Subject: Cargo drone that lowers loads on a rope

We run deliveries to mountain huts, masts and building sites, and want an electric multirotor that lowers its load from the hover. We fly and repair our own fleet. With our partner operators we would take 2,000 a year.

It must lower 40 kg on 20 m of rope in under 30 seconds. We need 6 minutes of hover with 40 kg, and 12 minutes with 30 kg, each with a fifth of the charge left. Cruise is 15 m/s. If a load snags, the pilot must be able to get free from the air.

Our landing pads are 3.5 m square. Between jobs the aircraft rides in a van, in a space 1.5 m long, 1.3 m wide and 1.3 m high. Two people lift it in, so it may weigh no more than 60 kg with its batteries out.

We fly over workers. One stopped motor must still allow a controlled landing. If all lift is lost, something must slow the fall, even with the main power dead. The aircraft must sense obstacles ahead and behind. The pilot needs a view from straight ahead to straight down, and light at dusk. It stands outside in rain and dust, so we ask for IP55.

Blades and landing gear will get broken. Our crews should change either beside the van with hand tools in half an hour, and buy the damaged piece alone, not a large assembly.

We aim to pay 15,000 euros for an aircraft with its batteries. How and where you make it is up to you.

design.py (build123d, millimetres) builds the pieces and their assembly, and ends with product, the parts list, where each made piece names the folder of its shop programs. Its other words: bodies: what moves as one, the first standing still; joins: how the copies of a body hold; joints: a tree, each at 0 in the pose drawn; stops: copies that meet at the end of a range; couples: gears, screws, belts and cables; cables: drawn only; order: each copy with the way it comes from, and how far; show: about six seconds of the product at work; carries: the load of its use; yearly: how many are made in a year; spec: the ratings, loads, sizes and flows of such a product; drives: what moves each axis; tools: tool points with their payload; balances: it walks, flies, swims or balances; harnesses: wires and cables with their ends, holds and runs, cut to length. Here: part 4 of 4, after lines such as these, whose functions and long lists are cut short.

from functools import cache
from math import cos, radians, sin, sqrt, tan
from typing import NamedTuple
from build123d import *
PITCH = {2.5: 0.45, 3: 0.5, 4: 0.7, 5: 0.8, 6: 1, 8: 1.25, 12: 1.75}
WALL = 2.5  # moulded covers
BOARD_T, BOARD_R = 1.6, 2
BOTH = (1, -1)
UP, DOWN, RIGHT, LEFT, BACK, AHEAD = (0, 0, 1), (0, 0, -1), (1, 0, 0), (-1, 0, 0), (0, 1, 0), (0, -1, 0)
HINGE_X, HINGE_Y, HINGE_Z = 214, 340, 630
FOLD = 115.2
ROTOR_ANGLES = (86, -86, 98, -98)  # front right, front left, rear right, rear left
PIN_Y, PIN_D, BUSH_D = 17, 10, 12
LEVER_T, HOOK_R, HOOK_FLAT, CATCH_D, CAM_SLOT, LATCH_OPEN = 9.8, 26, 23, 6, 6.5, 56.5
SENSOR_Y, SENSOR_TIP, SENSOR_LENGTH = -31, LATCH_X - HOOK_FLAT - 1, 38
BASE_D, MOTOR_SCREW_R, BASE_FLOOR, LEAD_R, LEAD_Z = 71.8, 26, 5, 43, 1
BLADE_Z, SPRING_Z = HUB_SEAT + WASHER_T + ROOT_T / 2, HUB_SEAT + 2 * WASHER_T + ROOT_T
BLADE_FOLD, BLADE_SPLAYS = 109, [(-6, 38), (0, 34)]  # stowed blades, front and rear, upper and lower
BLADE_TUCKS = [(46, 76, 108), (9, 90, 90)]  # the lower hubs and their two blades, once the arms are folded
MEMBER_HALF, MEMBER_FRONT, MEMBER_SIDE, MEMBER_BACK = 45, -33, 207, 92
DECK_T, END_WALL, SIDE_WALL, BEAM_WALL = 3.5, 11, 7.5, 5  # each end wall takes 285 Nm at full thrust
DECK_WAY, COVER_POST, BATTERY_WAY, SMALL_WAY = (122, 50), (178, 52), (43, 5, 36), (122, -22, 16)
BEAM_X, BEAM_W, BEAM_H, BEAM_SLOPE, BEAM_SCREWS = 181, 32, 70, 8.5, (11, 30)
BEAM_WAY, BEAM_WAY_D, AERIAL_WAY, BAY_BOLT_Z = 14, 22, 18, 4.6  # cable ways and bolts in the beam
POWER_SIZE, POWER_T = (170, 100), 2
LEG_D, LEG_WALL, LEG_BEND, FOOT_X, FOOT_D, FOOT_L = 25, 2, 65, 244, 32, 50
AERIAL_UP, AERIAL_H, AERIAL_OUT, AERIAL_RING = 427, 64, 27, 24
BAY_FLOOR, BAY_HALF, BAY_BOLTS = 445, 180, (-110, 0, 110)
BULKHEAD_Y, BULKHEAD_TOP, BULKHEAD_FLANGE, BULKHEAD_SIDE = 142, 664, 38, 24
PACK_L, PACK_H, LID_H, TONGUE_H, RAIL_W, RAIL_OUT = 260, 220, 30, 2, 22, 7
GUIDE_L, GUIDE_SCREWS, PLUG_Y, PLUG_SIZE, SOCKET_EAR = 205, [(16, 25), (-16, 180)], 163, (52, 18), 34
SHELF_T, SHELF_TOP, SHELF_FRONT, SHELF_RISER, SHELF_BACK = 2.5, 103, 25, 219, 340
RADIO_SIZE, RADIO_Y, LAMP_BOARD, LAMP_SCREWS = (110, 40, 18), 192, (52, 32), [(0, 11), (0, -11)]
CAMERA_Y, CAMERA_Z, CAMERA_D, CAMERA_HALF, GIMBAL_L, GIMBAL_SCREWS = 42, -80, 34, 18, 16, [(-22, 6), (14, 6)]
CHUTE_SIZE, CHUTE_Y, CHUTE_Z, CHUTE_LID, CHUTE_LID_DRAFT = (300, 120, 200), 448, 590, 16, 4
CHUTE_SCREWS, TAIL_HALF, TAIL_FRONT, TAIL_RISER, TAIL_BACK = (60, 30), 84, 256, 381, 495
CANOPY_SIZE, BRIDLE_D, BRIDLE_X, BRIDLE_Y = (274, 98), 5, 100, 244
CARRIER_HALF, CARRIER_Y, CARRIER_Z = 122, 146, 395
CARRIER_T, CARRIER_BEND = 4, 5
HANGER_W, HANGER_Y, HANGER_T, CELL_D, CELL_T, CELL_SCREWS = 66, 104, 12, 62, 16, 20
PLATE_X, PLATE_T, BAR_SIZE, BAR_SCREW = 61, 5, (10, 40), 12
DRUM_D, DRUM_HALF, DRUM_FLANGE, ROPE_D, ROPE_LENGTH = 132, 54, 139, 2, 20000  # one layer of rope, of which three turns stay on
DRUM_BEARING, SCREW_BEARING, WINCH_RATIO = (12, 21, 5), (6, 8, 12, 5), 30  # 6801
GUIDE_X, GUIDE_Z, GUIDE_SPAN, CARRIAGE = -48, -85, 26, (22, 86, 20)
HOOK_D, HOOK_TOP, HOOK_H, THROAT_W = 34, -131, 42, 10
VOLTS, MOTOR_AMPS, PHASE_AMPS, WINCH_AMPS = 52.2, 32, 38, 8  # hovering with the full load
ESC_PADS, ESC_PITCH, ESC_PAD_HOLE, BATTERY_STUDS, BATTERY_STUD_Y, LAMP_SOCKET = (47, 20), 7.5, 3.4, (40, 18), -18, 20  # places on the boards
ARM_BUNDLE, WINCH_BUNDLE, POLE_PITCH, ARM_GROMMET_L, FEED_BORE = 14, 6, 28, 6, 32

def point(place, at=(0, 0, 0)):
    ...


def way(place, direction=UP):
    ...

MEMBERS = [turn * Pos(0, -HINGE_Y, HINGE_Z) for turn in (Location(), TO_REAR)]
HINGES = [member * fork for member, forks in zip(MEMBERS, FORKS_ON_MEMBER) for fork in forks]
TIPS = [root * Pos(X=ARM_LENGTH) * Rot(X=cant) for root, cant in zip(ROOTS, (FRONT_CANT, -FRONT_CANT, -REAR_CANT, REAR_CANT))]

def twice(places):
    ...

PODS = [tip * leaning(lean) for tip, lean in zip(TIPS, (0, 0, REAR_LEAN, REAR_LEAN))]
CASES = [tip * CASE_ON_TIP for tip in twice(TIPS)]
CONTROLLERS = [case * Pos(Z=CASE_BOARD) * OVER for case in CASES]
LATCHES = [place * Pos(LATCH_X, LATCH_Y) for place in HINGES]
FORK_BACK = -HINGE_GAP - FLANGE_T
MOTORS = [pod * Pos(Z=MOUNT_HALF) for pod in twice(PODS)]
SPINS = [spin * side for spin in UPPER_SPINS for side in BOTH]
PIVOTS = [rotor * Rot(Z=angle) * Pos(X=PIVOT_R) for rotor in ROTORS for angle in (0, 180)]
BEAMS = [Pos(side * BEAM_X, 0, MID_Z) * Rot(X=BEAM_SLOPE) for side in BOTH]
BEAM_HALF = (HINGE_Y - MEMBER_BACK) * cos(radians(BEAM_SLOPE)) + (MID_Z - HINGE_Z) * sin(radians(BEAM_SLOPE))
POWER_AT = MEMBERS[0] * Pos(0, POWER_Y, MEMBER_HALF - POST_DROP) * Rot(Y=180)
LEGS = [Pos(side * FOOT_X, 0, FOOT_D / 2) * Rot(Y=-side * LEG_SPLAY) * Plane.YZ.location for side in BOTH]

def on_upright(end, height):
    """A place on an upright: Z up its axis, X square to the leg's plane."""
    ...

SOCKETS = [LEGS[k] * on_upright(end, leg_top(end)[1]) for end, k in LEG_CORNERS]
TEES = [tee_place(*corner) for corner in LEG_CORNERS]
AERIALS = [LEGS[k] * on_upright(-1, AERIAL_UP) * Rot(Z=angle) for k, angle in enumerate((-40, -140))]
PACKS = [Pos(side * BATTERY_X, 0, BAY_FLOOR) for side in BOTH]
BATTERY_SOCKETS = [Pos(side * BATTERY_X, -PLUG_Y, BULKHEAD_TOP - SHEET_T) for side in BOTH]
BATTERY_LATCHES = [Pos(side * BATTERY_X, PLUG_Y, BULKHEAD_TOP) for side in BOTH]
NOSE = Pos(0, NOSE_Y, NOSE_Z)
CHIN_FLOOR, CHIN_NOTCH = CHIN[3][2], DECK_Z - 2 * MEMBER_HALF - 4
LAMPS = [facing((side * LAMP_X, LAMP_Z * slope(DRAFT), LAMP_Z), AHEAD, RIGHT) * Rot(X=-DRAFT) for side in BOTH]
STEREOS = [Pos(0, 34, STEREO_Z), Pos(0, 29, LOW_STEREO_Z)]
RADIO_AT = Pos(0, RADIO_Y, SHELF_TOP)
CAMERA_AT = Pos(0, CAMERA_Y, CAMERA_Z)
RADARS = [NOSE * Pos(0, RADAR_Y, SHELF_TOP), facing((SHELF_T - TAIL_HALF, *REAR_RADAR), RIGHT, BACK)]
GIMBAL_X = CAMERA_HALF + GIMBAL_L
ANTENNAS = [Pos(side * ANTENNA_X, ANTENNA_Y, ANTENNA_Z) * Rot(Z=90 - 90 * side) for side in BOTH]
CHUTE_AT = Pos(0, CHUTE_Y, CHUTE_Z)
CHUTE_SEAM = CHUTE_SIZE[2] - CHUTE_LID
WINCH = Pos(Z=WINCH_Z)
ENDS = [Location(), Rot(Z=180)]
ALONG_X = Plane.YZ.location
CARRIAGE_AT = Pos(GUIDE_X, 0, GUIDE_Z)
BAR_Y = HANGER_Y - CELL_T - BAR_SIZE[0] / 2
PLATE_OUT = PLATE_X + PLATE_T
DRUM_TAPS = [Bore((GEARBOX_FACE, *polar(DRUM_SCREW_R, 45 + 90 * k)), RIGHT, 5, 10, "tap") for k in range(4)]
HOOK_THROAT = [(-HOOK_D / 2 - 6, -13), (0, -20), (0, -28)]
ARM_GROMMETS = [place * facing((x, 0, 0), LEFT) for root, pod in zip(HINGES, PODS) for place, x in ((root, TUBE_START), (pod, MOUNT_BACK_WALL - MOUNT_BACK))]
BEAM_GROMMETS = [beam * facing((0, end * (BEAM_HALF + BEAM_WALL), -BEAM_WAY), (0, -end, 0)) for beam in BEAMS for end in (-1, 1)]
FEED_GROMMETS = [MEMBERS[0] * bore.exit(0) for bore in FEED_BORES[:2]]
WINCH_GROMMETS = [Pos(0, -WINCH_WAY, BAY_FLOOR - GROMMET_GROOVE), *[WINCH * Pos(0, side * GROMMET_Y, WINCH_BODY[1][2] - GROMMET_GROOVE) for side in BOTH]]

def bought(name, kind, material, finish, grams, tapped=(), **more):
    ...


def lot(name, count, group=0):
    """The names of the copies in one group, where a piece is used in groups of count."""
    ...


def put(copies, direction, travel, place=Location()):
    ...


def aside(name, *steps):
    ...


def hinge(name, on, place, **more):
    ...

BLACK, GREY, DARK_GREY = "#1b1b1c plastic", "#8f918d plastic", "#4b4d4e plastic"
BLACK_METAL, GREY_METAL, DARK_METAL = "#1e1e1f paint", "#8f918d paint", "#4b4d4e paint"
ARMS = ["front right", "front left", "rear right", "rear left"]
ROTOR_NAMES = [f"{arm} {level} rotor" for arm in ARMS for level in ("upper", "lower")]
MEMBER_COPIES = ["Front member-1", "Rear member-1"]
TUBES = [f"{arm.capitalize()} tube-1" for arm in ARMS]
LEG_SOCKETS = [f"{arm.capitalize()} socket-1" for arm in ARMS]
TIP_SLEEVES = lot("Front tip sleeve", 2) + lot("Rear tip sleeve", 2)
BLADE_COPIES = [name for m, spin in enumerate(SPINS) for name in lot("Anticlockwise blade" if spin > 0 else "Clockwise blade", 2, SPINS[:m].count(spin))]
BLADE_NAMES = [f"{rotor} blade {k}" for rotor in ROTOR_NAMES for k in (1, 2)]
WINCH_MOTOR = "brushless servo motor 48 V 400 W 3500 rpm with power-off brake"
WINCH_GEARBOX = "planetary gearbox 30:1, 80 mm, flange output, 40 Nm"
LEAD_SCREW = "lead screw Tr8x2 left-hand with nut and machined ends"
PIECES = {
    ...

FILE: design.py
    **bought("Gearbox output", WINCH_GEARBOX, "steel", "steel", 120, DRUM_TAPS),
    **bought("Gearbox input", WINCH_GEARBOX, "steel", "steel", 30),
    **bought("Winch stator", WINCH_MOTOR, "aluminium", BLACK_METAL, 520),
    **bought("Winch rotor", WINCH_MOTOR, "steel", "steel", 170),
    **bought("Drum pulley", "timing pulley GT2 30 teeth, bore 12, press fit", "aluminium", "aluminium", 5),
    **bought("Screw pulley", "timing pulley GT2 30 teeth, bore 6, press fit", "aluminium", "aluminium", 7),
    **bought("Belt", "timing belt GT2 238 x 6", "rubber", "black rubber", 2),
    **bought("Lead screw", LEAD_SCREW, "stainless steel", "stainless steel", 45),
    **bought("Lead nut", LEAD_SCREW, "bronze", "bronze", 18),
    **bought("Screw bush", "lined bronze flanged bush 6 x 8 x 6", "bronze", "bronze", 1.5),
    **bought("Guide rod", "hardened and ground shaft 10 h6 x 132", "stainless steel", "stainless steel", 81),
    **bought("Arm grommet", "cable bush 36 x 14", "rubber EPDM", "black rubber", 8),
    **bought("Beam grommet", "cable bush 22 x 14", "rubber EPDM", "black rubber", 3),
    **bought("Feed grommet", "open grommet 36 x 32, for a 5 mm wall", "rubber EPDM", "black rubber", 3, flexible=True),
    **bought("Winch grommet", "split grommet 12 x 6", "rubber EPDM", "black rubber", 1, flexible=True),
    **bought("Blind grommet", "blind grommet 12", "rubber EPDM", "black rubber", 1),
    **bought("Rope cutter", "hot-wire rope cutter 48 V 100 W with ceramic eye and thermal fuse, M12 stud", "PA6-GF30", BLACK, 55,
             threads=[{"male": True, "d": 12, "pitch": PITCH[12], "from": [0, 0, -CARRIAGE[2] / 2], "to": [0, 0, CARRIAGE[2] / 2]}]),
}


def stow(m, splay, first=90, second=90):
    """Joint values that fold rotor m's blades back along its arm, splay degrees away from the body."""
    angle, level = ROTOR_ANGLES[m // 2], BOTH[m % 2]
    hand, outward = (1 if angle > 0 else -1), (1 if way(HINGES[m // 2])[2] > 0 else -1)
    return {ROTOR_NAMES[m]: level * (hand * 90 + outward * splay - angle), BLADE_NAMES[2 * m]: level * hand * first, BLADE_NAMES[2 * m + 1]: -level * hand * second}


BODIES, STOWED, TUCKED, JOINS, JOINTS, STOPS, DRIVES = {"frame": []}, {}, {}, [], [], [], []
FORK_STEPS, ARM_STEPS, POD_STEPS, PROPELLER_STEPS = [], [], [], []

for k, arm in enumerate(ARMS):
    n, root, tip, pod, fold, latch = k + 1, HINGES[k], TIPS[k], PODS[k], f"{arm} arm", f"{arm} latch"
    fork, sleeve, lever, rest = f"Hinge fork-{n}", f"Root sleeve-{n}", f"Latch lever-{n}", f"Lever rest-{n}"
    grommets = lot("Arm grommet", 2, k)
    counts = {"Hinge pin": 2, "Lever spring": 1, "Lever bolt": 1, "Lever nut": 1, "Root screw": 2, "Tip screw": 2, "Motor mount": 1, "Mount screw": 4, "Pod shell": 2,
              "Pod screw": 4,
              "Controller case": 2, "Case screw": 8, "Thermal pad": 2, "Controller board": 2, "Controller screw": 4, "Motor base": 2, "Motor screw": 8, "Stator": 2,
              "Motor bearing outer": 4, "Bearing spacer": 2, "Retaining ring": 2}
    BODIES[fold] = [sleeve, rest, *grommets, TUBES[k], TIP_SLEEVES[k], *[copy for name, count in counts.items() for copy in lot(name, count, k)]]
    BODIES[latch] = [lever]
    JOINS += [*[[bush, fork, "press"] for bush in lot("Hinge bush", 2, k)], [f"Catch pin-{n}", fork, "press"], [grommets[0], sleeve, "press"],
              [grommets[1], f"Motor mount-{n}", "press"],
              *[[TUBES[k], other, "glue"] for other in (sleeve, TIP_SLEEVES[k], rest)]]

    # Before an arm folds, its latch is opened and its blades are laid along the tube, a little away from the body. The front arms fold first.
    # With a battery out, the arms fold one side at a time, which keeps the weight over the feet.
    stowed = {latch: -LATCH_OPEN} | stow(2 * k, BLADE_SPLAYS[k // 2][0]) | stow(2 * k + 1, BLADE_SPLAYS[k // 2][1])
    STOWED |= stowed
    TUCKED |= stow(2 * k + 1, *BLADE_TUCKS[k // 2])
    # The latch holds only the open arm; a folded one is strapped for transport
    JOINTS += [hinge(fold, "frame", root * Pos(Y=PIN_Y), range=[0, FOLD], after=stowed, holds_by=[lever, f"Catch pin-{n}"]),
               hinge(latch, fold, LATCHES[k], range=[-LATCH_OPEN, 0], holds_by=[rest, lever])]
    STOPS += [{"joint": fold, "at": 0, "between": [sleeve, fork]}, {"joint": fold, "at": FOLD, "between": [sleeve, fork]},
              {"joint": latch, "at": 0, "between": [lever, rest]}, {"joint": latch, "at": -LATCH_OPEN, "between": [lever, sleeve]}]
    FORK_STEPS += [
        aside(f"{arm} fork", {"put": [fork]}, *[put(bush, DOWN, 12, at) for bush, at in zip(lot("Hinge bush", 2, k), twice([root]))],
              put(f"Lock sensor-{n}", LEFT, 20, root), put(f"Sensor nut-{n}", RIGHT, 30, root)),
        put(f"@{arm} fork", RIGHT, 30, root), put(lot("Fork screw", 4, k), LEFT, 22, root)]

    motors = []
    for m in (2 * k, 2 * k + 1):
        i, rotor, at, case = m + 1, ROTOR_NAMES[m], MOTORS[m], CASES[m]
        base, shaft, cap, stator, magnets = (f"{name}-{i}" for name in ("Motor base", "Motor shaft", "Rotor cap", "Stator", "Magnet ring"))
        outers, inners, washers = lot("Motor bearing outer", 2, m), lot("Motor bearing inner", 2, m), lot("Friction washer", 4, m)
        counts = {"Shaft spacer": 1, "Shaft circlip": 1, "Cooling disc": 1, "Propeller hub": 1, "Hub clamp": 1, "Hub screw": 4, "Blade bolt": 2, "Blade spring": 2,
                  "Blade bush": 2}
        BODIES[rotor] = [shaft, cap, magnets, *inners, *washers, *[copy for name, count in counts.items() for copy in lot(name, count, m)]]
        JOINS += [[stator, base, "glue"], [magnets, cap, "glue"], [shaft, cap, "press"], *[[race, base, "press"] for race in outers],
                  *[[race, shaft, "press"] for race in inners],
                  [f"Thermal pad-{i}", f"Controller case-{i}", "glue"], [f"Retaining ring-{i}", base, "snap"], [f"Shaft circlip-{i}", shaft, "snap"]]
        JOINTS.append(hinge(rotor, fold, at))
        DRIVES.append({"joint": rotor, "by": [stator, magnets], "rated": 10, "peak": 17, "speed": 15000, "brake": False})
        for b, washer in zip((2 * m, 2 * m + 1), washers[1::2]):
            BODIES[BLADE_NAMES[b]] = [BLADE_COPIES[b]]
            JOINTS.append(hinge(BLADE_NAMES[b], rotor, PIVOTS[b] * Pos(Z=BLADE_Z), range=[-BLADE_FOLD, BLADE_FOLD], holds_by=[washer, BLADE_COPIES[b]]))
        ARM_STEPS += [
            aside(f"{rotor} bell", {"put": [cap]}, put(shaft, UP, 60, at), put(magnets, DOWN, 20, at)),
            aside(f"{rotor} motor", {"put": [base]}, put([outers[0], inners[0]], UP, 45, at), put(f"Bearing spacer-{i}", UP, 40, at),
                  put(f"Shaft spacer-{i}", UP, 40, at), put([outers[1], inners[1]], UP, 20, at),
                  put(f"Retaining ring-{i}", UP, 12, at), put(stator, UP, 45, at))]
        motors += [put(f"@{rotor} motor", UP, 20, at), put(lot("Motor screw", 4, m), UP, 70, at), put(f"@{rotor} bell", UP, 60, at),
                   {"put": [f"Shaft circlip-{i}"], "path": [Vector(way(at, DOWN)) * 25, Vector(way(at, BACK)) * 60]}]
        POD_STEPS += [
            aside(f"{rotor} controller", {"put": [f"Controller case-{i}"]}, put(f"Thermal pad-{i}", DOWN, 25, case), put(f"Controller board-{i}", DOWN, 25, case),
                  put(lot("Controller screw", 2, m), DOWN, 25, case)),
            put(f"@{rotor} controller", UP, 20, case), put(lot("Case screw", 4, m), UP, 30, case)]
        PROPELLER_STEPS += [
            aside(f"{rotor} propeller", {"put": [f"Propeller hub-{i}"]}, put(lot("Blade bush", 2, m), UP, 35, at), put(washers[::2], UP, 35, at),
                  put(BLADE_COPIES[2 * m:2 * m + 2], UP, 40, at), put(washers[1::2], UP, 20, at), put(lot("Blade spring", 2, m), UP, 20, at),
                  put(f"Hub clamp-{i}", UP, 20, at), put(lot("Blade bolt", 2, m), UP, 35, at)),
            put(f"Cooling disc-{i}", UP, 15, at), put(f"@{rotor} propeller", UP, 20, at), put(lot("Hub screw", 4, m), UP, 50, at)]
    ARM_STEPS += [
        aside(f"{arm} root", {"put": [sleeve]}, put(grommets[0], RIGHT, 70, root)),
        aside(f"{arm} mount", {"put": [f"Motor mount-{n}"]}, {"put": [grommets[1]], "path": [Vector(way(pod, RIGHT)) * 12, Vector(way(pod, BACK)) * 60]}),
        aside(fold, {"put": [TUBES[k]]}, put(rest, LEFT, 150, root), put(f"@{arm} root", LEFT, 60, root), put(TIP_SLEEVES[k], RIGHT, 140, tip),
              *[put(screw, UP, 10, at) for name, place in (("Root screw", root), ("Tip screw", tip)) for screw, at in zip(lot(name, 2, k), twice([place]))],
              put(lever, AHEAD, 50, root), put(f"Lever spring-{n}", AHEAD, 30, root), put(f"Lever bolt-{n}", UP, 40, root), put(f"Lever nut-{n}", DOWN, 12, root),
              put(f"@{arm} mount", RIGHT, 20, pod), put(lot("Mount screw", 4, k), RIGHT, 100, pod), *motors),
        put(f"@{fold}", RIGHT, 50, root), *[put(pin, UP, 25, at) for pin, at in zip(lot("Hinge pin", 2, k), twice([root]))], put(f"Catch pin-{n}", UP, 32, root)]
    for m, at in zip((2 * k, 2 * k + 1), twice([pod])):
        POD_STEPS += [put(f"Pod shell-{m + 1}", BACK, 70, at), put(lot("Pod screw", 2, m), BACK, 45, at)]

JOINS += [*[[grommet, MEMBER_COPIES[k % 2], "press"] for k, grommet in enumerate(lot("Beam grommet", 4))], ["Winch grommet-1", "Cradle-1", "snap"],
          *[[grommet, "Front member-1", "snap"] for grommet in lot("Feed grommet", 2)]]
FRAME_STEPS = [{"put": ["Front member-1"]}, put(lot("Side beam", 2), BACK, 20, BEAMS[0]), put(lot("Beam screw", 8), AHEAD, 16, BEAMS[0]),
               put("Rear member-1", BACK, 20, BEAMS[0]), put(lot("Beam screw", 8, 1), BACK, 16, BEAMS[0]),
               *[put(grommet, DOWN, 10, at) for grommet, at in zip(lot("Beam grommet", 4) + lot("Feed grommet", 2), BEAM_GROMMETS + FEED_GROMMETS)], *FORK_STEPS,
               put("Power board-1", DOWN, 90), put(lot("Power board screw", 4), DOWN, 90)]

BAY_STEPS = [
    aside("front bulkhead", {"put": ["Front bulkhead-1"]}, put(lot("Battery guide", 2), BACK, 15), put(lot("Guide screw", 4), AHEAD, 12),
          put(lot("Battery socket", 2), DOWN, 10), put(lot("Battery socket screw", 4), UP, 12)),
    aside("rear bulkhead", {"put": ["Rear bulkhead-1"]}, put(lot("Battery guide", 2, 1), AHEAD, 15), put(lot("Guide screw", 4, 1), BACK, 12)),
    aside("bay", {"put": ["Cradle-1"]}, put("Winch grommet-1", UP, 8), put("@front bulkhead", AHEAD, 60), put("@rear bulkhead", BACK, 60),
          put(lot("Bay rivet", 4), RIGHT, 10), put(lot("Bay rivet", 4, 1), LEFT, 10)),
    put("@bay", DOWN, 120), *[step for k, side in enumerate(BOTH)
                              for step in (put(lot("Cradle bolt", 3, k), (-side, 0, 0), 45), put(lot("Cradle nut", 3, k), (side, 0, 0), 10))]]

LEG_STEPS, BATTERY_STEPS = [], []
for k in range(2):
    n, leg, sockets = k + 1, f"Leg-{k + 1}", (k, k + 2)
    JOINS += [*[[foot, leg, "glue"] for foot in lot("Foot", 2, k)], [f"Aerial case-{n}", leg, "glue"], [f"Radio aerial-{n}", f"Aerial case-{n}", "glue"]]
    LEG_STEPS += [
        aside(f"leg {n}", {"put": [leg]}, {"put": lot("Foot", 2, k), "along": leg}, put(f"Aerial case-{n}", UP, 180, AERIALS[k]),
              put(f"Radio aerial-{n}", DOWN, 70, AERIALS[k]),
              *[step for c in sockets for step in (put(LEG_SOCKETS[c], UP, 80, SOCKETS[c]), put(f"Leg bolt-{c + 1}", RIGHT, 45, SOCKETS[c]),
                                                   put(f"Leg nut-{c + 1}", LEFT, 15, SOCKETS[c]))]),
        put(f"@leg {n}", (BOTH[k], 0, 0), 60), put([screw for c in sockets for screw in lot("Socket screw", 2, c)], DOWN, 16, BEAMS[0])]

    battery, latch = f"battery {n}", f"battery latch {n}"
    case, lid, stack, plug, handle, button = (f"{name}-{n}" for name in ("Battery case", "Battery lid", "Cell stack", "Battery plug", "Battery handle", "Battery button"))
    BODIES |= {battery: [case, lid, stack, plug, handle, button, *lot("Handle screw", 2, k)], latch: [f"Battery latch-{n}"]}
    JOINS += [[stack, case, "glue"], [plug, lid, "glue"], [button, lid, "snap"], [lid, case, "weld"]]  # the lid is welded ultrasonically
    # A pack is lifted by hand; in flight its weight seats it, under the latch
    JOINTS += [hinge(latch, "frame", BATTERY_LATCHES[k], holds_by=[f"Latch spring-{n}", f"Battery latch-{n}"]),
               {"name": battery, "type": "slide", "on": "frame", "moves": battery, "at": point(PACKS[k]), "axis": UP, "range": [0, 240], "comes_out": True,
                "holds_by": "hand", "after": {latch: 90}}]
    STOPS.append({"joint": battery, "at": 0, "between": [case, "Cradle-1"]})
    BATTERY_STEPS += [
        aside(f"{battery} lid", {"put": [lid]}, put(button, UP, 10), put(handle, UP, 10), put(lot("Handle screw", 2, k), DOWN, 40), put(plug, DOWN, 30)),
        aside(battery, {"put": [case]}, put(stack, UP, 230), put(f"@{battery} lid", UP, 30)), put(f"@{battery}", UP, 280)]
BATTERY_STEPS += [put(lot("Battery latch", 2), UP, 20), put(lot("Latch spring", 2), UP, 15), put(lot("Latch screw", 2), UP, 25),
                  {"put": lot("Latch nut", 2), "path": [(0, 0, -140), (0, 40, 0)]}]

for c, tee in enumerate(TEES):
    halves = f"Tee front-{c + 1}", f"Tee back-{c + 1}"
    brace = ("Front brace-1", "Rear brace-1")[c // 2]
    LEG_STEPS += [put(halves[1], DOWN, 30, tee), *([] if c % 2 else [put(brace, UP, 30, tee)]), put(halves[0], UP, 30, tee), put(lot("Tee screw", 2, c), UP, 20, tee),
                  put(lot("Tee nut", 2, c), DOWN, 12, tee)]


def radar_steps(k):
    n, at = k + 1, RADARS[k]
    return [aside(f"radar {n}", {"put": [f"Radar base-{n}"]}, put(f"Radar-{n}", UP, 60, at), put(f"Radome-{n}", UP, 110, at))]


JOINS += [*[[f"Radome-{n}", f"Radar base-{n}", "glue"] for n in (1, 2)], *[[f"Antenna cap-{n}", f"Antenna base-{n}", "glue"] for n in (1, 2)],
          *[[copy, "Avionics shelf-1", "press"] for copy in lot("Cover nut", 2) + lot("Board standoff", 4)],
          *[[copy, "Nose cover-1", "glue"] for copy in lot("Lamp bezel", 2) + lot("Camera window", 2)],
          *[[copy, "Chin-1", "glue"] for copy in lot("Camera window", 2, 1)],
          *[[lens, f"Lamp bezel-{k + 1}", "glue"] for k in range(2) for lens in lot("Lamp lens", 2, k)]]
BODIES["camera tilt"] = ["Gimbal rotor-1", "Pilot camera-1"]
JOINTS.append(hinge("camera tilt", "frame", NOSE * CAMERA_AT * ALONG_X, range=[0, 90]))
DRIVES.append({"joint": "camera tilt", "by": ["Gimbal stator-1", "Gimbal rotor-1"], "rated": 0.02, "peak": 0.04, "speed": 100, "brake": False})
NOSE_STEPS = [
    *radar_steps(0),
    aside("avionics", {"put": ["Avionics shelf-1"]}, put(lot("Cover nut", 2), DOWN, 10), put(lot("Board standoff", 4), DOWN, 15), put(lot("Lamp board", 2), AHEAD, 10),
          put(lot("Lamp screw", 4), AHEAD, 10),
          put("Stereo camera-1", UP, 10), put(lot("Stereo screw", 2), DOWN, 12), put("@radar 1", UP, 10), put(lot("Radar screw", 3), DOWN, 15),
          put("Radio module-1", UP, 10), put(lot("Radio screw", 2), DOWN, 12), put(lot("Chin post", 4), DOWN, 10), put(lot("Post screw", 4), UP, 12)),
    put("@avionics", UP, 200), put(lot("Deck screw", 4), UP, 15), put("Flight board-1", UP, 20), put(lot("Flight board screw", 4), UP, 12),
    aside("gimbal", {"put": ["Gimbal stator-1", "Gimbal rotor-1"]}, put("Pilot camera-1", LEFT, 10), put("Gimbal bracket-1", RIGHT, 80),
          put(lot("Gimbal screw", 2), RIGHT, 10), put("Gimbal damper-1", UP, 10)),
    aside("chin", {"put": ["Chin-1"]}, put(lot("Camera window", 2, 1), AHEAD, 10), put("Stereo camera-2", UP, 60), put(lot("Stereo screw", 2, 1), DOWN, 12),
          put("@gimbal", DOWN, 10), put(lot("Gimbal bolt", 2), DOWN, 15), put(lot("Gimbal nut", 2), UP, 10)),
    put("@chin", DOWN, 60), put(lot("Chin screw", 4), DOWN, 12)]
COVER_STEPS = [
    *[aside(f"lamp {k + 1}", {"put": [f"Lamp bezel-{k + 1}"]}, put(lot("Lamp lens", 2, k), DOWN, 15, LAMPS[k])) for k in range(2)],
    aside("nose cover", {"put": ["Nose cover-1"]}, put(lot("Camera window", 2), AHEAD, 10), put("@lamp 1", AHEAD, 20), put("@lamp 2", AHEAD, 20)),
    put("@nose cover", UP, 280), put(lot("Cover screw", 4), UP, 60),
    aside("rear cover", {"put": ["Rear cover-1"]}, put(lot("Antenna base", 2), UP, 10), put(lot("Antenna", 2), UP, 35), put(lot("Antenna nut", 2), DOWN, 15),
          put(lot("Antenna cap", 2), UP, 50)),
    put("@rear cover", UP, 40), put(lot("Rear cover screw", 4), UP, 12)]
TAIL_STEPS = [
    put(lot("Rear post", 4), UP, 100), put("Tail bracket-1", DOWN, 20), put(lot("Deck screw", 4, 1), DOWN, 15), *radar_steps(1), put("@radar 2", DOWN, 80),
              put(lot("Radar screw", 3, 1), LEFT, 15),
    aside("parachute", {"put": ["Parachute box-1"]}, put("Parachute-1", UP, 190), put("Parachute lid-1", UP, 20), put(lot("Shear screw", 2), UP, 10)),
    put("@parachute", UP, 220), put(lot("Parachute screw", 4), DOWN, 16)]

ROPE_PER_DEGREE = radians((DRUM_D + ROPE_D) / 2)
ROPE_EYE = point(WINCH * CARRIAGE_AT)
BODIES |= {"winch drum": ["Drum-1", "Rope-1", "Drum axle-1", "Encoder magnet-1", "Drum bearing inner-1", "Drum pulley-1", "Gearbox output-1", *lot("Drum screw", 4)],
           "winch rotor": ["Winch rotor-1", "Gearbox input-1"], "lead screw": ["Lead screw-1", "Screw pulley-1"],
           "rope guide": ["Rope carriage-1", "Lead nut-1", "Rope cutter-1"], "hook": ["Hook weight-1"]}
JOINS += [["Drum axle-1", "Drum-1", "press"], ["Encoder magnet-1", "Drum axle-1", "glue"], ["Drum bearing inner-1", "Drum axle-1", "press"],
          ["Drum bearing outer-1", "Bearing plate-1", "press"],
          ["Drum pulley-1", "Drum axle-1", "press"], ["Screw pulley-1", "Lead screw-1", "press"], ["Gearbox input-1", "Winch rotor-1", "press"],
          ["Rope-1", "Drum-1", "linked"],
          ["Lead nut-1", "Rope carriage-1", "press"], ["Screw bush-1", "Drive plate-1", "press"], ["Screw bush-2", "Bearing plate-1", "press"],
          *[[rod, plate, "press"] for rod in lot("Guide rod", 2) for plate in ("Drive plate-1", "Bearing plate-1")]]
JOINTS += [hinge("winch drum", "frame", WINCH * ALONG_X, range=[0, round(ROPE_LENGTH / ROPE_PER_DEGREE)]),
           hinge("winch rotor", "frame", WINCH * Pos(X=PLATE_OUT) * ALONG_X),
           hinge("lead screw", "frame", WINCH * Pos(0, -GUIDE_SPAN, GUIDE_Z) * ALONG_X),
           {"name": "rope guide", "type": "slide", "on": "frame", "moves": "rope guide", "at": ROPE_EYE, "axis": RIGHT, "range": [0, -2 * GUIDE_X]},
           {"name": "hook", "type": "cord", "on": "rope guide", "moves": "hook", "at": ROPE_EYE, "axis": DOWN, "range": [0, ROPE_LENGTH]}]
DRIVES.append({"joint": "winch drum", "by": ["Winch stator-1", "Winch rotor-1"], "rated": 30, "peak": 40, "speed": 690, "brake": True})
COUPLES = [{"follows": "winch rotor", "drive": "winch drum", "ratio": WINCH_RATIO, "between": ["Gearbox input-1", "Gearbox output-1"], "unit": True},
           {"follows": "lead screw", "drive": "winch drum", "between": ["Screw pulley-1", "Drum pulley-1"], "belt": "Belt-1"},
           {"follows": "rope guide", "drive": "lead screw", "ratio": ROPE_D / 360, "between": ["Lead nut-1", "Lead screw-1"], "unit": True, "left": True},
           {"follows": "hook", "drive": "winch drum", "ratio": ROPE_PER_DEGREE, "drum": "Drum-1"}]

WINCH_STEPS = [
    aside("rope guide", {"put": ["Rope carriage-1"]}, put(["Lead nut-1", "Lead screw-1"], RIGHT, 45), put("Rope cutter-1", DOWN, 25)),
    aside("drum", {"put": ["Drum-1"]}, put("Drum axle-1", LEFT, 25), {"put": ["Rope-1"], "in_place": "wound"}),
    aside("bearing plate", {"put": ["Bearing plate-1"]}, put(["Drum bearing outer-1", "Drum bearing inner-1"], LEFT, 10), put("Screw bush-2", RIGHT, 10)),
    *[aside(f"winch bar {k + 1}", {"put": [f"Winch bar-{k + 1}"]}, put(f"Load cell-{k + 1}", BACK, 10, end), put(lot("Inner cell screw", 2, k), AHEAD, 20, end))
      for k, end in enumerate(ENDS)],
    aside("winch", {"put": ["Drive plate-1"]}, put("Screw bush-1", LEFT, 10), put(lot("Guide rod", 2), LEFT, 10),
          put(["Gearbox-1", "Gearbox output-1", "Gearbox input-1"], LEFT, 10),
          put(["Winch stator-1", "Winch rotor-1"], RIGHT, 25), put(lot("Gearbox screw", 4), RIGHT, 25), put("@drum", LEFT, 60), put(lot("Drum screw", 4), LEFT, 65),
          put("@rope guide", LEFT, 150),
          put("@winch bar 1", BACK, 30), put("@winch bar 2", AHEAD, 30), put(lot("Bar screw", 4), RIGHT, 16), put("@bearing plate", LEFT, 35),
          put(lot("Bar screw", 4, 1), LEFT, 16),
          put(["Drum pulley-1", "Screw pulley-1"], LEFT, 25), {"put": ["Belt-1"], "in_place": "wound"}, put("Encoder magnet-1", LEFT, 10),
          put(lot("Board spacer", 4), LEFT, 10), put("Winch board-1", LEFT, 10), put(lot("Winch board screw", 4), LEFT, 40),
          *[step for k, end in enumerate(ENDS) for step in (put(f"Winch hanger-{k + 1}", BACK, 10, end), put(lot("Outer cell screw", 2, k), BACK, 22, end))],
          put("Winch carrier-1", UP, 10), put(lot("Hanger screw", 4), UP, 12)),
    put("@winch", DOWN, 450), put(lot("Carrier bolt", 4), DOWN, 20),
               *[{"put": lot("Carrier nut", 4)[k::2], "path": [(0, 0, 14), (0, side * 40, 0)]} for k, side in enumerate(BOTH)],
    put("Winch shell-1", RIGHT, 140), put(lot("Winch shell screw", 4), RIGHT, 35), put(["Winch grommet-2", "Blind grommet-1"], LEFT, 15),
    put("Winch shell-2", LEFT, 140), put(lot("Winch shell screw", 4, 1), LEFT, 35),
    put("Hook weight-1", DOWN, 30)]


def bridle(k):
    """One leg of the parachute's bridle: out under the lid, over the rear cover and round a side beam."""
    side, x, z = BOTH[k], BEAM_W / 2 + BRIDLE_D / 2, BEAM_H / 2 + BRIDLE_D / 2
    loop = [(0, z, 1, 0), (x, z - 7, 0, -1), (x, 7 - z, 0, -1), (0, -z - 1, -1, 0), (-x, 7 - z, 0, 1), (-x, z + 2, 0, 1)]
    return {"d": BRIDLE_D, "finish": "grey fabric",
            "through": [*[["frame", (side * BRIDLE_X, y, CHUTE_Z + CHUTE_SEAM + BRIDLE_D / 2), AHEAD] for y in (CHUTE_Y - CANOPY_SIZE[1] / 2, HINGE_Y - MEMBER_BACK)],
                        *[["frame", point(BEAMS[k], (side * u, BRIDLE_Y, v)), way(BEAMS[k], (side * du, 0, dv))] for u, v, du, dv in loop]]}


def flight(turns, ends=STOWED):
    """All eight rotors, each so many turns on in its own direction, to where it is stowed."""
    return {rotor: 360 * turns * spin * level + ends[rotor] for rotor, spin, level in zip(ROTOR_NAMES, SPINS, BOTH * 4)}


def socket(board, ref, **more):
    return {"board": board, "ref": ref, **more}


def lead(copy, place, at, out, row, by="lead", **more):
    return {"on": copy, "by": by, "at": point(place, at), "out": way(place, out), "row": way(place, row), **more}


def tie(copy, place, at, along):
    return {"tie": copy, "at": point(place, at), "along": way(place, along)}


def taped(copy, place, at, along):
    return {"by": "tape", "on": copy, "at": point(place, at), "along": way(place, along)}


def bushed(copy, place, **more):
    return {"by": copy, "at": point(place, (0, 0, 1.5)), "along": way(place), **more}


def on_back_wall(x, z):
    return taped("Front member-1", MEMBERS[0], (x, MEMBER_BACK - BEAM_WALL, z), RIGHT)


def under_shelf(x, y):
    return taped("Avionics shelf-1", NOSE, (x, y, SHELF_TOP - SHELF_T - 2), BACK)


def wires(start, end, size, cores, first=1):
    """Cores (net, colour, amps), from pin first onward at the start to pin 1 onward at the end."""
    return [[net, f"{start}.{first + k}", f"{end}.{k + 1}", f"{size} {colour}", amps] for k, (net, colour, amps) in enumerate(cores)]


def cable(start, end, size, cores, first=1):
    """The same in one jacket; size is the cable's kind and diameter."""
    return [{"kind": size[0], "d": size[1], "from": start, "to": end,
             "cores": [[net, str(first + k), str(k + 1), colour, amps] for k, (net, colour, amps) in enumerate(cores)]}]


def supply(rail, amps):
    return [(rail, "red", amps), ("GND", "black", amps)]


def pair(bus):
    return [(f"{bus}_H", "yellow", 0.05), (f"{bus}_L", "green", 0.05)]


def sensor(rail, amps, *signals):
    plus, minus = supply(rail, amps)
    return [plus, *[(net, colour, 0.02) for net, colour in zip(signals, ("yellow", "green", "blue"))], minus]


def harness(name, after, ends, holds, runs, wires=(), cables=()):
    return {"name": name, "after": after, "ends": ends, "holds": holds, "runs": runs, "wires": list(wires), "cables": list(cables)}


def covered(cover, *via):
    return {"via": list(via), "cover": cover}


# Rails
#   VBAT 52.2 V, 2 x 128 A: each pack, behind its own switch and 400 A fuse, by 50 mm2 leads to 350 A studs on the power board. The packs' switches cut all drives.
#   One pack alone carries all eight motors for as long as its charge lasts.
#   +12V_NOSE 3.8 A and +12V_TAIL 1.2 A: two fused 5 A converters on the power board. Controllers and winch board make their own 12 V and 3.3 V.
#   Fuses ahead of the thin leads: +12V_TAIL 2 A, and on the flight board +12V_SENSORS 2 A and +12V_RADIO 3 A. The lift motors' feeds have only the packs' cut-out and fuse.
# Loads
#   8 lift motors, 32 A (77 A at peak): controller boards, by the arm harnesses (XT90, AWG10, CAN) and the stators' own leads; no sensors.
#   4 lock sensors: arm harnesses and flight link to the flight board.
#   Winch motor 8 A, its Hall sensors and brake, rope cutter 2 A, 2 load cells, drum encoder: winch board, by the winch supply (15 A fuse, XT30, CAN).
#   Gimbal, stereo cameras, front radar, lamps, radio: flight board. Pilot camera and the four aerials: radio. Rear radar and parachute: tail harness.
HERE, POWER, FLIGHT, WINCH_DRIVER = Location(), "Power board-1", "Flight board-1", "Winch board-1"
PHASES = list(zip("UVW", ("yellow", "blue", "brown")))
TWISTED_PAIR, THREE_CORE, FOUR_CORE = ("2x0.14 twisted pair", 2.4), ("3x0.14 cable", 2.6), ("4x0.14 twisted pair cable", 3)
FIVE_CORE, RADAR_CABLE, CAMERA_CABLE = ("5x0.08 cable", 2.6), ("4x0.25 twisted pair cable", 3.6), ("4x0.08 screened robot cable", 2.6)
BATTERY_LEAD = "50 mm2 silicone"
HARNESSES = []

for k, side in enumerate(BOTH):
    n, poles = k + 1, supply("VBAT", 4 * MOTOR_AMPS)
    studs = {name: socket(POWER, f"J{2 * k + i}", by="ring M8", at=point(POWER_AT, (-side * x, BATTERY_STUD_Y, POWER_T + 8)), out=(side * splay, 1, 0), row=DOWN,
                          mm2=50, amps=350)
             for i, (name, x, splay) in enumerate(zip(("plus", "minus"), BATTERY_STUDS, (0.1, 0.3)), 1)}
    HARNESSES += [
        harness(f"Pack {n} leads", f"Cell stack-{n}",
                {"cells": lead(f"Cell stack-{n}", PACKS[k], (0, -42, PACK_H + 12), AHEAD, RIGHT, "weld", pitch=POLE_PITCH),
                 "plug": lead(f"Battery plug-{n}", PACKS[k], (0, PLUG_SIZE[1] / 2 - PLUG_Y, PACK_H + 12), BACK, RIGHT, "solder", pitch=POLE_PITCH)},
                {}, [["cells", 114, "plug"]], wires("cells", "plug", BATTERY_LEAD, poles)),
        harness(f"Battery {n} feed", "Cradle nut-6", {"socket": lead(f"Battery socket-{n}", BATTERY_SOCKETS[k], (0, -PLUG_SIZE[1] / 2, -30), AHEAD, (-side, 0, 0),
                                                                     pitch=12), **studs},
                {"fork": {"at": (side * (BATTERY_WAY[0] - 2), -255, 637), "along": (side * 0.4, 1, -0.1)}},
                [["socket", 96, "fork"], ["fork", 65 - k, "plus"], ["fork", 66 + 4 * k, "minus"]],
                wires("socket", "plus", BATTERY_LEAD, poles[:1]) + wires("socket", "minus", BATTERY_LEAD, poles[1:], 2))]

for k, arm in enumerate(ARMS):
    n, root, pod = k + 1, HINGES[k], PODS[k]
    ends = {"signals": socket(POWER, f"J{21 + k}", keyed="numbered sleeves", fitted_in_place=True),
            "lock": lead(f"Lock sensor-{n}", root, (SENSOR_TIP - SENSOR_LENGTH, SENSOR_Y, 0), LEFT, UP)}
    holds = {name: bushed(f"Arm grommet-{i + 1}", ARM_GROMMETS[i]) for i, name in enumerate(("root", "pod"), 2 * k)}
    runs = [covered("braid", "root", 654, "pod")]
    if k < 2:
        holds["frame"] = {"at": point(MEMBERS[0], (BOTH[k] * 128, 22, -20)), "along": (BOTH[k] * 0.6, 1, 0)}
        runs += [covered("braid", "frame", 165, point(root, (FORK_BACK - 24, 0, -4 * BOTH[k])), "root"), ["lock", 44, "frame"], ["signals", 103, "frame"],
                 ["upper plug", 68, "frame"], ["lower plug", 59, "frame"]]
    else:
        holds |= {name: bushed(f"Beam grommet-{i + 1}", BEAM_GROMMETS[i]) for i, name in enumerate(("beam", "frame"), 2 * (k - 2))}
        runs += [covered("braid", "frame", 150, point(root, (FORK_BACK - 8, 0, 0)), "root"), ["lock", 104, "frame"], covered("braid", "beam", 510, "frame"),
                 ["signals", 172, "beam"], ["upper plug", 107, "beam"], ["lower plug", 116, "beam"]]
    cores, cables = [], cable("signals", "lock", THREE_CORE, sensor("+12V_TAIL", 0.02, f"LOCK{n}"), 5)
    for m, level, at in zip((2 * k, 2 * k + 1), ("upper", "lower"), twice([pod])):
        board, onward = f"Controller board-{m + 1}", way(TIPS[k], RIGHT)
        pads = [point(CONTROLLERS[m], (ESC_PADS[0], ESC_PADS[1] - middle * ESC_PITCH, BOARD_T + 2.7)) for middle in (1, 3.5)]
        ends |= {f"{level} plug": socket(POWER, f"J{11 + m}", keyed="numbered sleeves"), f"{level} power": socket(board, "J1", out=onward, at=pads[1]),
                 f"{level} bus": socket(board, "J3", out=onward)}
        runs += [["pod", 108, point(at, (-16, 22, -3)), point(at, (-45, 41, -6)), f"{level} power"],
                 ["pod", 95, point(at, (-22, 20, -14)), point(at, (-45, 41, -19)), f"{level} bus"]]
        cores += [[net, f"{level} plug.{2 - i}", f"{level} power.{i + 1}", f"AWG10 silicone {colour}", amps]
                  for i, (net, colour, amps) in enumerate(supply("VBAT", MOTOR_AMPS))]
        cables += cable("signals", f"{level} bus", TWISTED_PAIR, pair("CAN"), 2 * (m % 2) + 1)
        HARNESSES.append(harness(f"{arm.capitalize()} {level} motor", f"Catch pin-{n}",
                                 {"stator": lead(f"Stator-{m + 1}", MOTORS[m], (0, LEAD_R, LEAD_Z), DOWN, RIGHT, pitch=ESC_PITCH),
                                  "pads": socket(board, "J2", out=onward, at=pads[0])},
                                 {}, [["stator", 112, point(at, (-10, 48, 22)), "pads"]],
                                 wires("stator", "pads", "AWG10 silicone", [(*phase, PHASE_AMPS) for phase in PHASES])))
    HARNESSES.append(harness(f"{arm.capitalize()} arm", f"Catch pin-{n}", ends, holds, runs, cores, cables))

DECK_WAYS = [[member * Pos(side * DECK_WAY[0], DECK_WAY[1], MEMBER_HALF) for side in BOTH] for member in MEMBERS]
LINK = [*[("+12V_NOSE>+12V", "red", 2)] * 2, pair("CAN")[0], ("LOCK1", "white", 0.02), ("LOCK2", "grey", 0.02), *[("GND", "black", 2)] * 2, pair("CAN")[1],
        ("LOCK3", "blue", 0.02), ("LOCK4", "violet", 0.02)]
RADIO, GIMBAL = NOSE * RADIO_AT, NOSE * CAMERA_AT
HARNESSES += [
    harness("Flight link", "Flight board screw-4", {"power": socket(POWER, "J5", keyed="wired pin to pin"), "flight": socket(FLIGHT, "J1")},
            {"wall": on_back_wall(75, -30), "deck": taped("Front member-1", DECK_WAYS[0][0], (-8, 0, -2), UP)},
            [covered("braid", "power", 105, "wall", 115, (115, -280, 625), "deck", 125, (90, -292, 725), "flight")], wires("power", "flight", "AWG22", LINK)),
    harness("Tail", "Parachute screw-4",
            {"power": socket(POWER, "J6"), "radar": lead("Radar-2", RADARS[1], (0, 0, 3), DOWN, RIGHT, "JST PH 4"),
             "parachute": lead("Parachute-1", CHUTE_AT, (0, 0, WALL), DOWN, RIGHT, "JST PH 4")},
            {"wall": on_back_wall(-75, -30), **{name: taped(member, BEAMS[1], (5, end * (BEAM_HALF + 3), AERIAL_WAY), BACK)
                                                for name, member, end in zip(("front", "rear"), MEMBER_COPIES, (-1, 1))},
             "deck": taped("Rear member-1", DECK_WAYS[1][1], (9, 0, -2), UP), "bracket": taped("Tail bracket-1", HERE, (-60, TAIL_RISER + 20, CHUTE_Z - 5), BACK)},
            [covered("braid", "power", 100, "wall", 145, (-150, -285, 635), "front", 508, "rear", 128, (-150, 282, 718), "deck"),
             ["deck", 165, "radar"], ["deck", 175, (-100, 365, 600), "bracket", 105, (-20, 440, 565), "parachute"]],
            cables=cable("power", "radar", RADAR_CABLE, supply("+12V_TAIL", 1) + pair("CAN")) + cable("power", "parachute", FOUR_CORE,
                                                                                                      supply("+12V_TAIL", 0.1) + pair("CAN"), 5)),
    harness("Radio link", "Flight board screw-4", {"flight": socket(FLIGHT, "J2"), "radio": lead("Radio module-1", RADIO, (-30, RADIO_SIZE[1] / 2, 8), BACK, RIGHT,
                                                                                                 "JST PH 6")}, {}, [["flight", 60, "radio"]],
            wires("flight", "radio", "AWG24", supply("+12V_RADIO", 1.2) + [(net, "white", 0.02) for net in ("RADIO_TX", "RADIO_RX", "RTK_TX", "RTK_RX")])),
    harness("Front radar", "Flight board screw-4", {"flight": socket(FLIGHT, "J7"), "radar": lead("Radar-1", RADARS[0], (0, 0, 3), DOWN, RIGHT, "JST PH 4")},
            {"shelf": under_shelf(-102, 175)},
            [["flight", 150, point(NOSE, (-98, 260, 100)), "shelf", 150, point(NOSE, (-40, 118, 82)), "radar"]],
            cables=cable("flight", "radar", RADAR_CABLE, sensor("+12V_RADIO", 1, "SENSOR_H", "SENSOR_L"))),
    harness("Upper cameras", "Flight board screw-4", {"flight": socket(FLIGHT, "J8", keyed="labels"),
                                                      "cameras": lead("Stereo camera-1", NOSE * STEREOS[0], (50, 19, -4), BACK, RIGHT)},
            {"shelf": taped("Avionics shelf-1", NOSE, (62, 140, SHELF_TOP + 1.5), BACK)},
            [["flight", 135, point(NOSE, (60, 215, 106)), "shelf", 90, "cameras"]],
            cables=cable("flight", "cameras", FOUR_CORE, sensor("+12V_SENSORS", 0.25, "SENSOR_H", "SENSOR_L"))),
    harness("Lower cameras", "Chin screw-4", {"flight": socket(FLIGHT, "J6", keyed="labels"),
                                              "cameras": lead("Stereo camera-2", NOSE * STEREOS[1], (50, 19, -4), BACK, RIGHT)},
            {"post": tie("Chin post-4", NOSE, (-99, 195, 60), UP), "foot": tie("Chin post-4", NOSE, (-92, 188, 0), UP),
             "floor": taped("Chin-1", NOSE, (0, 130, CHIN_FLOOR + 4), RIGHT)},
            [["flight", 140, point(NOSE, (-106, 235, 88)), "post", 62, "foot", 135, "floor", 110, "cameras"]],
            cables=cable("flight", "cameras", FOUR_CORE, sensor("+12V_SENSORS", 0.25, "SENSOR_H", "SENSOR_L"))),
    harness("Gimbal", "Chin screw-4", {"flight": socket(FLIGHT, "J5", keyed="labels"), "motor": lead("Gimbal stator-1", GIMBAL, (GIMBAL_X, 0, 0), RIGHT, BACK)},
            {"rear post": tie("Chin post-2", NOSE, (99, 195, 60), UP), "front post": tie("Chin post-1", NOSE, (85, 80, 0), UP)},
            [["flight", 140, point(NOSE, (98, 255, 100)), "rear post", 150, "front post", 120, point(NOSE, (52, CAMERA_Y + 30, CHIN_FLOOR)), "motor"]],
            cables=cable("flight", "motor", FOUR_CORE, sensor("+12V_SENSORS", 0.25, "SENSOR_H", "SENSOR_L"))),
    harness("Pilot camera", "Chin screw-4", {"radio": lead("Radio module-1", RADIO, (10, RADIO_SIZE[1] / 2, 8), BACK, RIGHT, "JST GH 4"),
                                             "camera": lead("Pilot camera-1", GIMBAL, (-CAMERA_HALF, 0, 0), LEFT, BACK)},
            {"rear post": tie("Chin post-4", NOSE, (-94, 201, 48), UP), "front post": tie("Chin post-3", NOSE, (-85, 80, 0), UP)},
            [["radio", 210, point(NOSE, (-40, 250, 125)), point(NOSE, (-98, 230, 98)), "rear post", 150, "front post", 130, point(NOSE, (-52, CAMERA_Y + 30, CHIN_FLOOR)),
              "camera"]],
            cables=cable("radio", "camera", CAMERA_CABLE, sensor("+12V", 0.2, "VIDEO_P", "VIDEO_N")))]

for k, (side, hand) in enumerate(zip(BOTH, ("Right", "Left"))):
    n, beam, deck = k + 1, BEAMS[k], DECK_WAYS[0][k]
    jacks = {name: lead("Radio module-1", RADIO, (side * RADIO_SIZE[0] / 2, y, 10), (side, 0, 0), BACK, "SMA", keyed="coloured rings")
             for name, y in (("video", -8), ("position", 8))}
    HARNESSES += [
        harness(f"{hand} lamp", "Flight board screw-4", {"flight": socket(FLIGHT, f"J{3 + k}"), "lamp": socket(f"Lamp board-{n}", "J1", out=DOWN)},
                {"shelf": under_shelf(side * 105, 190), "post": tie(f"Chin post-{2 * n - 1}", NOSE, (side * 99, 80, 66), UP)},
                [["flight", 120, point(NOSE, (side * 100, 245, 96)), "shelf", 140, "post", 85, "lamp"]],
                cables=cable("flight", "lamp", THREE_CORE, sensor("+12V_SENSORS>+12V", 0.4, "LAMP"))),
        harness(f"{hand} aerials", "Flight board screw-4",
                {**jacks, "leg": lead(f"Radio aerial-{n}", AERIALS[k], (AERIAL_OUT, 0, 0), DOWN, RIGHT),
                 "tail": lead(f"Antenna-{n}", ANTENNAS[k], (0, 0, -12), DOWN, RIGHT, "SMA")},
                {"deck": taped("Front member-1", deck, (0, -10, -2), UP), "beam": taped("Rear member-1", beam, (side * 8, BEAM_HALF + 2, AERIAL_WAY), BACK),
                 "upright": tie(f"Leg-{n}", LEGS[k] * on_upright(-1, AERIAL_UP + 60), (0, -LEG_D / 2 - 1.2, 0), UP)},
                [["video", 165, "deck"], ["position", 145, "deck"], ["deck", 620, point(beam, (-3, -BEAM_HALF, AERIAL_WAY)), "beam", 140, (side * 150, 305, 725), "tail"],
                 ["deck", 230, (side * SMALL_WAY[0], -247, 609), "upright", 104, "leg"]],
                cables=[{"kind": "coax", "d": 1.8, "from": "video", "to": "leg"}, {"kind": "coax", "d": 1.8, "from": "position", "to": "tail"}])]

HARNESSES += [
    harness("Winch supply", "Carrier nut-4", {"power": socket(POWER, "J7"), "bus": socket(POWER, "J8"), "winch power": socket(WINCH_DRIVER, "J1"),
                                              "winch bus": socket(WINCH_DRIVER, "J2")},
            {"wall": taped("Front member-1", HERE, (0, -247, 604), BACK), "bulkhead": taped("Front bulkhead-1", HERE, (0, -BULKHEAD_Y - 5, BAY_FLOOR + 110), UP),
             "floor": bushed("Winch grommet-1", WINCH_GROMMETS[0]), "carrier": taped("Winch carrier-1", HERE, (0, -68, CARRIER_Z + CARRIER_T + 3.5), BACK),
             "shell": bushed("Winch grommet-2", WINCH_GROMMETS[1], after="Winch grommet-2"), "plate": taped("Bearing plate-1", WINCH, (-PLATE_X - 2.5, 64, 52.5), RIGHT)},
            [["power", 50, "wall"], ["bus", 65, "wall"], covered("braid", "wall", 130, "bulkhead", 116, "floor", 92, "carrier", 174, "shell"), ["shell", 85, "plate"],
             ["plate", 90, point(WINCH, (-97, 42, 42)), "winch power"], ["plate", 75, point(WINCH, (-97, 34, 45)), "winch bus"]],
            wires("power", "winch power", "AWG16 silicone", supply("WINCH>VBAT", WINCH_AMPS + 2)[::-1]), cable("bus", "winch bus", TWISTED_PAIR, pair("CAN"))),
    harness("Winch motor", "Winch board screw-4",
            {"motor": lead("Winch stator-1", WINCH, (PLATE_OUT + 18, -28, 0), AHEAD, UP), "phases": socket(WINCH_DRIVER, "J3"), "halls": socket(WINCH_DRIVER, "J4"),
             "brake": socket(WINCH_DRIVER, "J5")},
            {"drive side": taped("Drive plate-1", WINCH, (PLATE_X + 2.5, -64, 53), RIGHT),
             "board side": taped("Bearing plate-1", WINCH, (-PLATE_X - 2.5, -64, 53), RIGHT)},
            [covered("sleeve", "motor", 80, "drive side", 126, point(WINCH, (0, -68, 57)), "board side"),
             *[["board side", length, point(WINCH, (-97, y, z)), name]
               for name, length, y, z in (("phases", 95, -59, 10), ("halls", 86, -58, 24), ("brake", 90, -25, 42))]],
            wires("motor", "phases", "AWG18 silicone", [(*phase, WINCH_AMPS) for phase in PHASES[::-1]]) + wires("motor", "brake", "AWG26 PTFE",
                                                                                                                 [("VBAT", "red", 0.2), ("BRAKE", "white", 0.2)], 9),
            cable("motor", "halls", FIVE_CORE, sensor("+3V3", 0.02, "HALL1", "HALL2", "HALL3"), 4)),
    harness("Rope cutter", "Winch board screw-4", {"board": socket(WINCH_DRIVER, "J6"), "cutter": lead("Rope cutter-1", WINCH * CARRIAGE_AT, (0, 12, -16), BACK, RIGHT)},
            {"plate": taped("Bearing plate-1", WINCH, (-PLATE_X - 2.5, 64, -65.5), RIGHT), "bar": tie("Winch bar-1", WINCH, (-36, BAR_Y, -BAR_SIZE[1] / 2 - 2), RIGHT)},
            [["board", 140, point(WINCH, (-97, 58, -30)), "plate", 62, "bar", 180, point(WINCH, (5, 62, -80)), "cutter"]],
            wires("board", "cutter", "AWG22 silicone", [("VBAT", "red", 2), ("CUT", "black", 2)])),
    *[harness(f"Load cell {k + 1}", "Winch board screw-4", {"board": socket(WINCH_DRIVER, f"J{7 + k}"),
                                                            "cell": lead(f"Load cell-{k + 1}", WINCH * ENDS[k], (0, HANGER_Y - CELL_T, 26), AHEAD, RIGHT)},
              {"bar": tie(f"Winch bar-{k + 1}", WINCH, (-44, side * BAR_Y, BAR_SIZE[1] / 2 + 1.2), RIGHT)},
              [["board", 115 + 15 * k, point(WINCH, (-97, side * 60, 0)), point(WINCH, (-PLATE_X - 2.5, side * 92, 20)), "bar", 54, "cell"]],
              cables=cable("board", "cell", THREE_CORE, sensor("+3V3", 0.02, f"CELL{k + 1}")))
      for k, side in enumerate(BOTH)]]

product = {
    "name": "Coaxial cargo drone with winch",
    "yearly": 2000,
    "pieces": PIECES,
    "bodies": BODIES,
    "joins": JOINS,
    "joints": JOINTS,
    "stops": STOPS,
    "couples": COUPLES,
    "drives": DRIVES,
    "balances": True,
    "tools": [{"on": "Hook weight-1", "at": point(WINCH, (GUIDE_X, 0, HOOK_TOP + HOOK_THROAT[-1][1])), "payload_kg": 40}],
    "cables": [{"d": ROPE_D, "finish": "grey fabric", "through": [["rope guide", ROPE_EYE, DOWN], ["hook", point(WINCH, (GUIDE_X, 0, HOOK_TOP)), DOWN]]}, bridle(0),
               bridle(1)],
    "harnesses": HARNESSES,
    "order": [*FRAME_STEPS, *BAY_STEPS, *LEG_STEPS, *ARM_STEPS, *POD_STEPS, *WINCH_STEPS, *TAIL_STEPS, *NOSE_STEPS, *COVER_STEPS, *PROPELLER_STEPS, *BATTERY_STEPS],
    "show": [{"move": flight(3) | {"camera tilt": 90, "winch drum": 360}, "seconds": 2, "steady": True},
             {"move": flight(6) | {"camera tilt": 0, "winch drum": 0}, "seconds": 2, "steady": True},
             {"move": STOWED | flight(6), "seconds": 0.8},
             *[{"move": {f"{arm} arm": FOLD for arm in arms}, "seconds": 0.8} for arms in (ARMS[:2], ARMS[2:])],
             {"move": TUCKED | flight(6, STOWED | TUCKED), "seconds": 0.4}],
    "carries": [{"on": ["Hook weight-1"], "newtons": 392}],
    "spec": {"size": [None, None, 947], "grams": 67500, "volts": 52.2, "ip": 55},
}
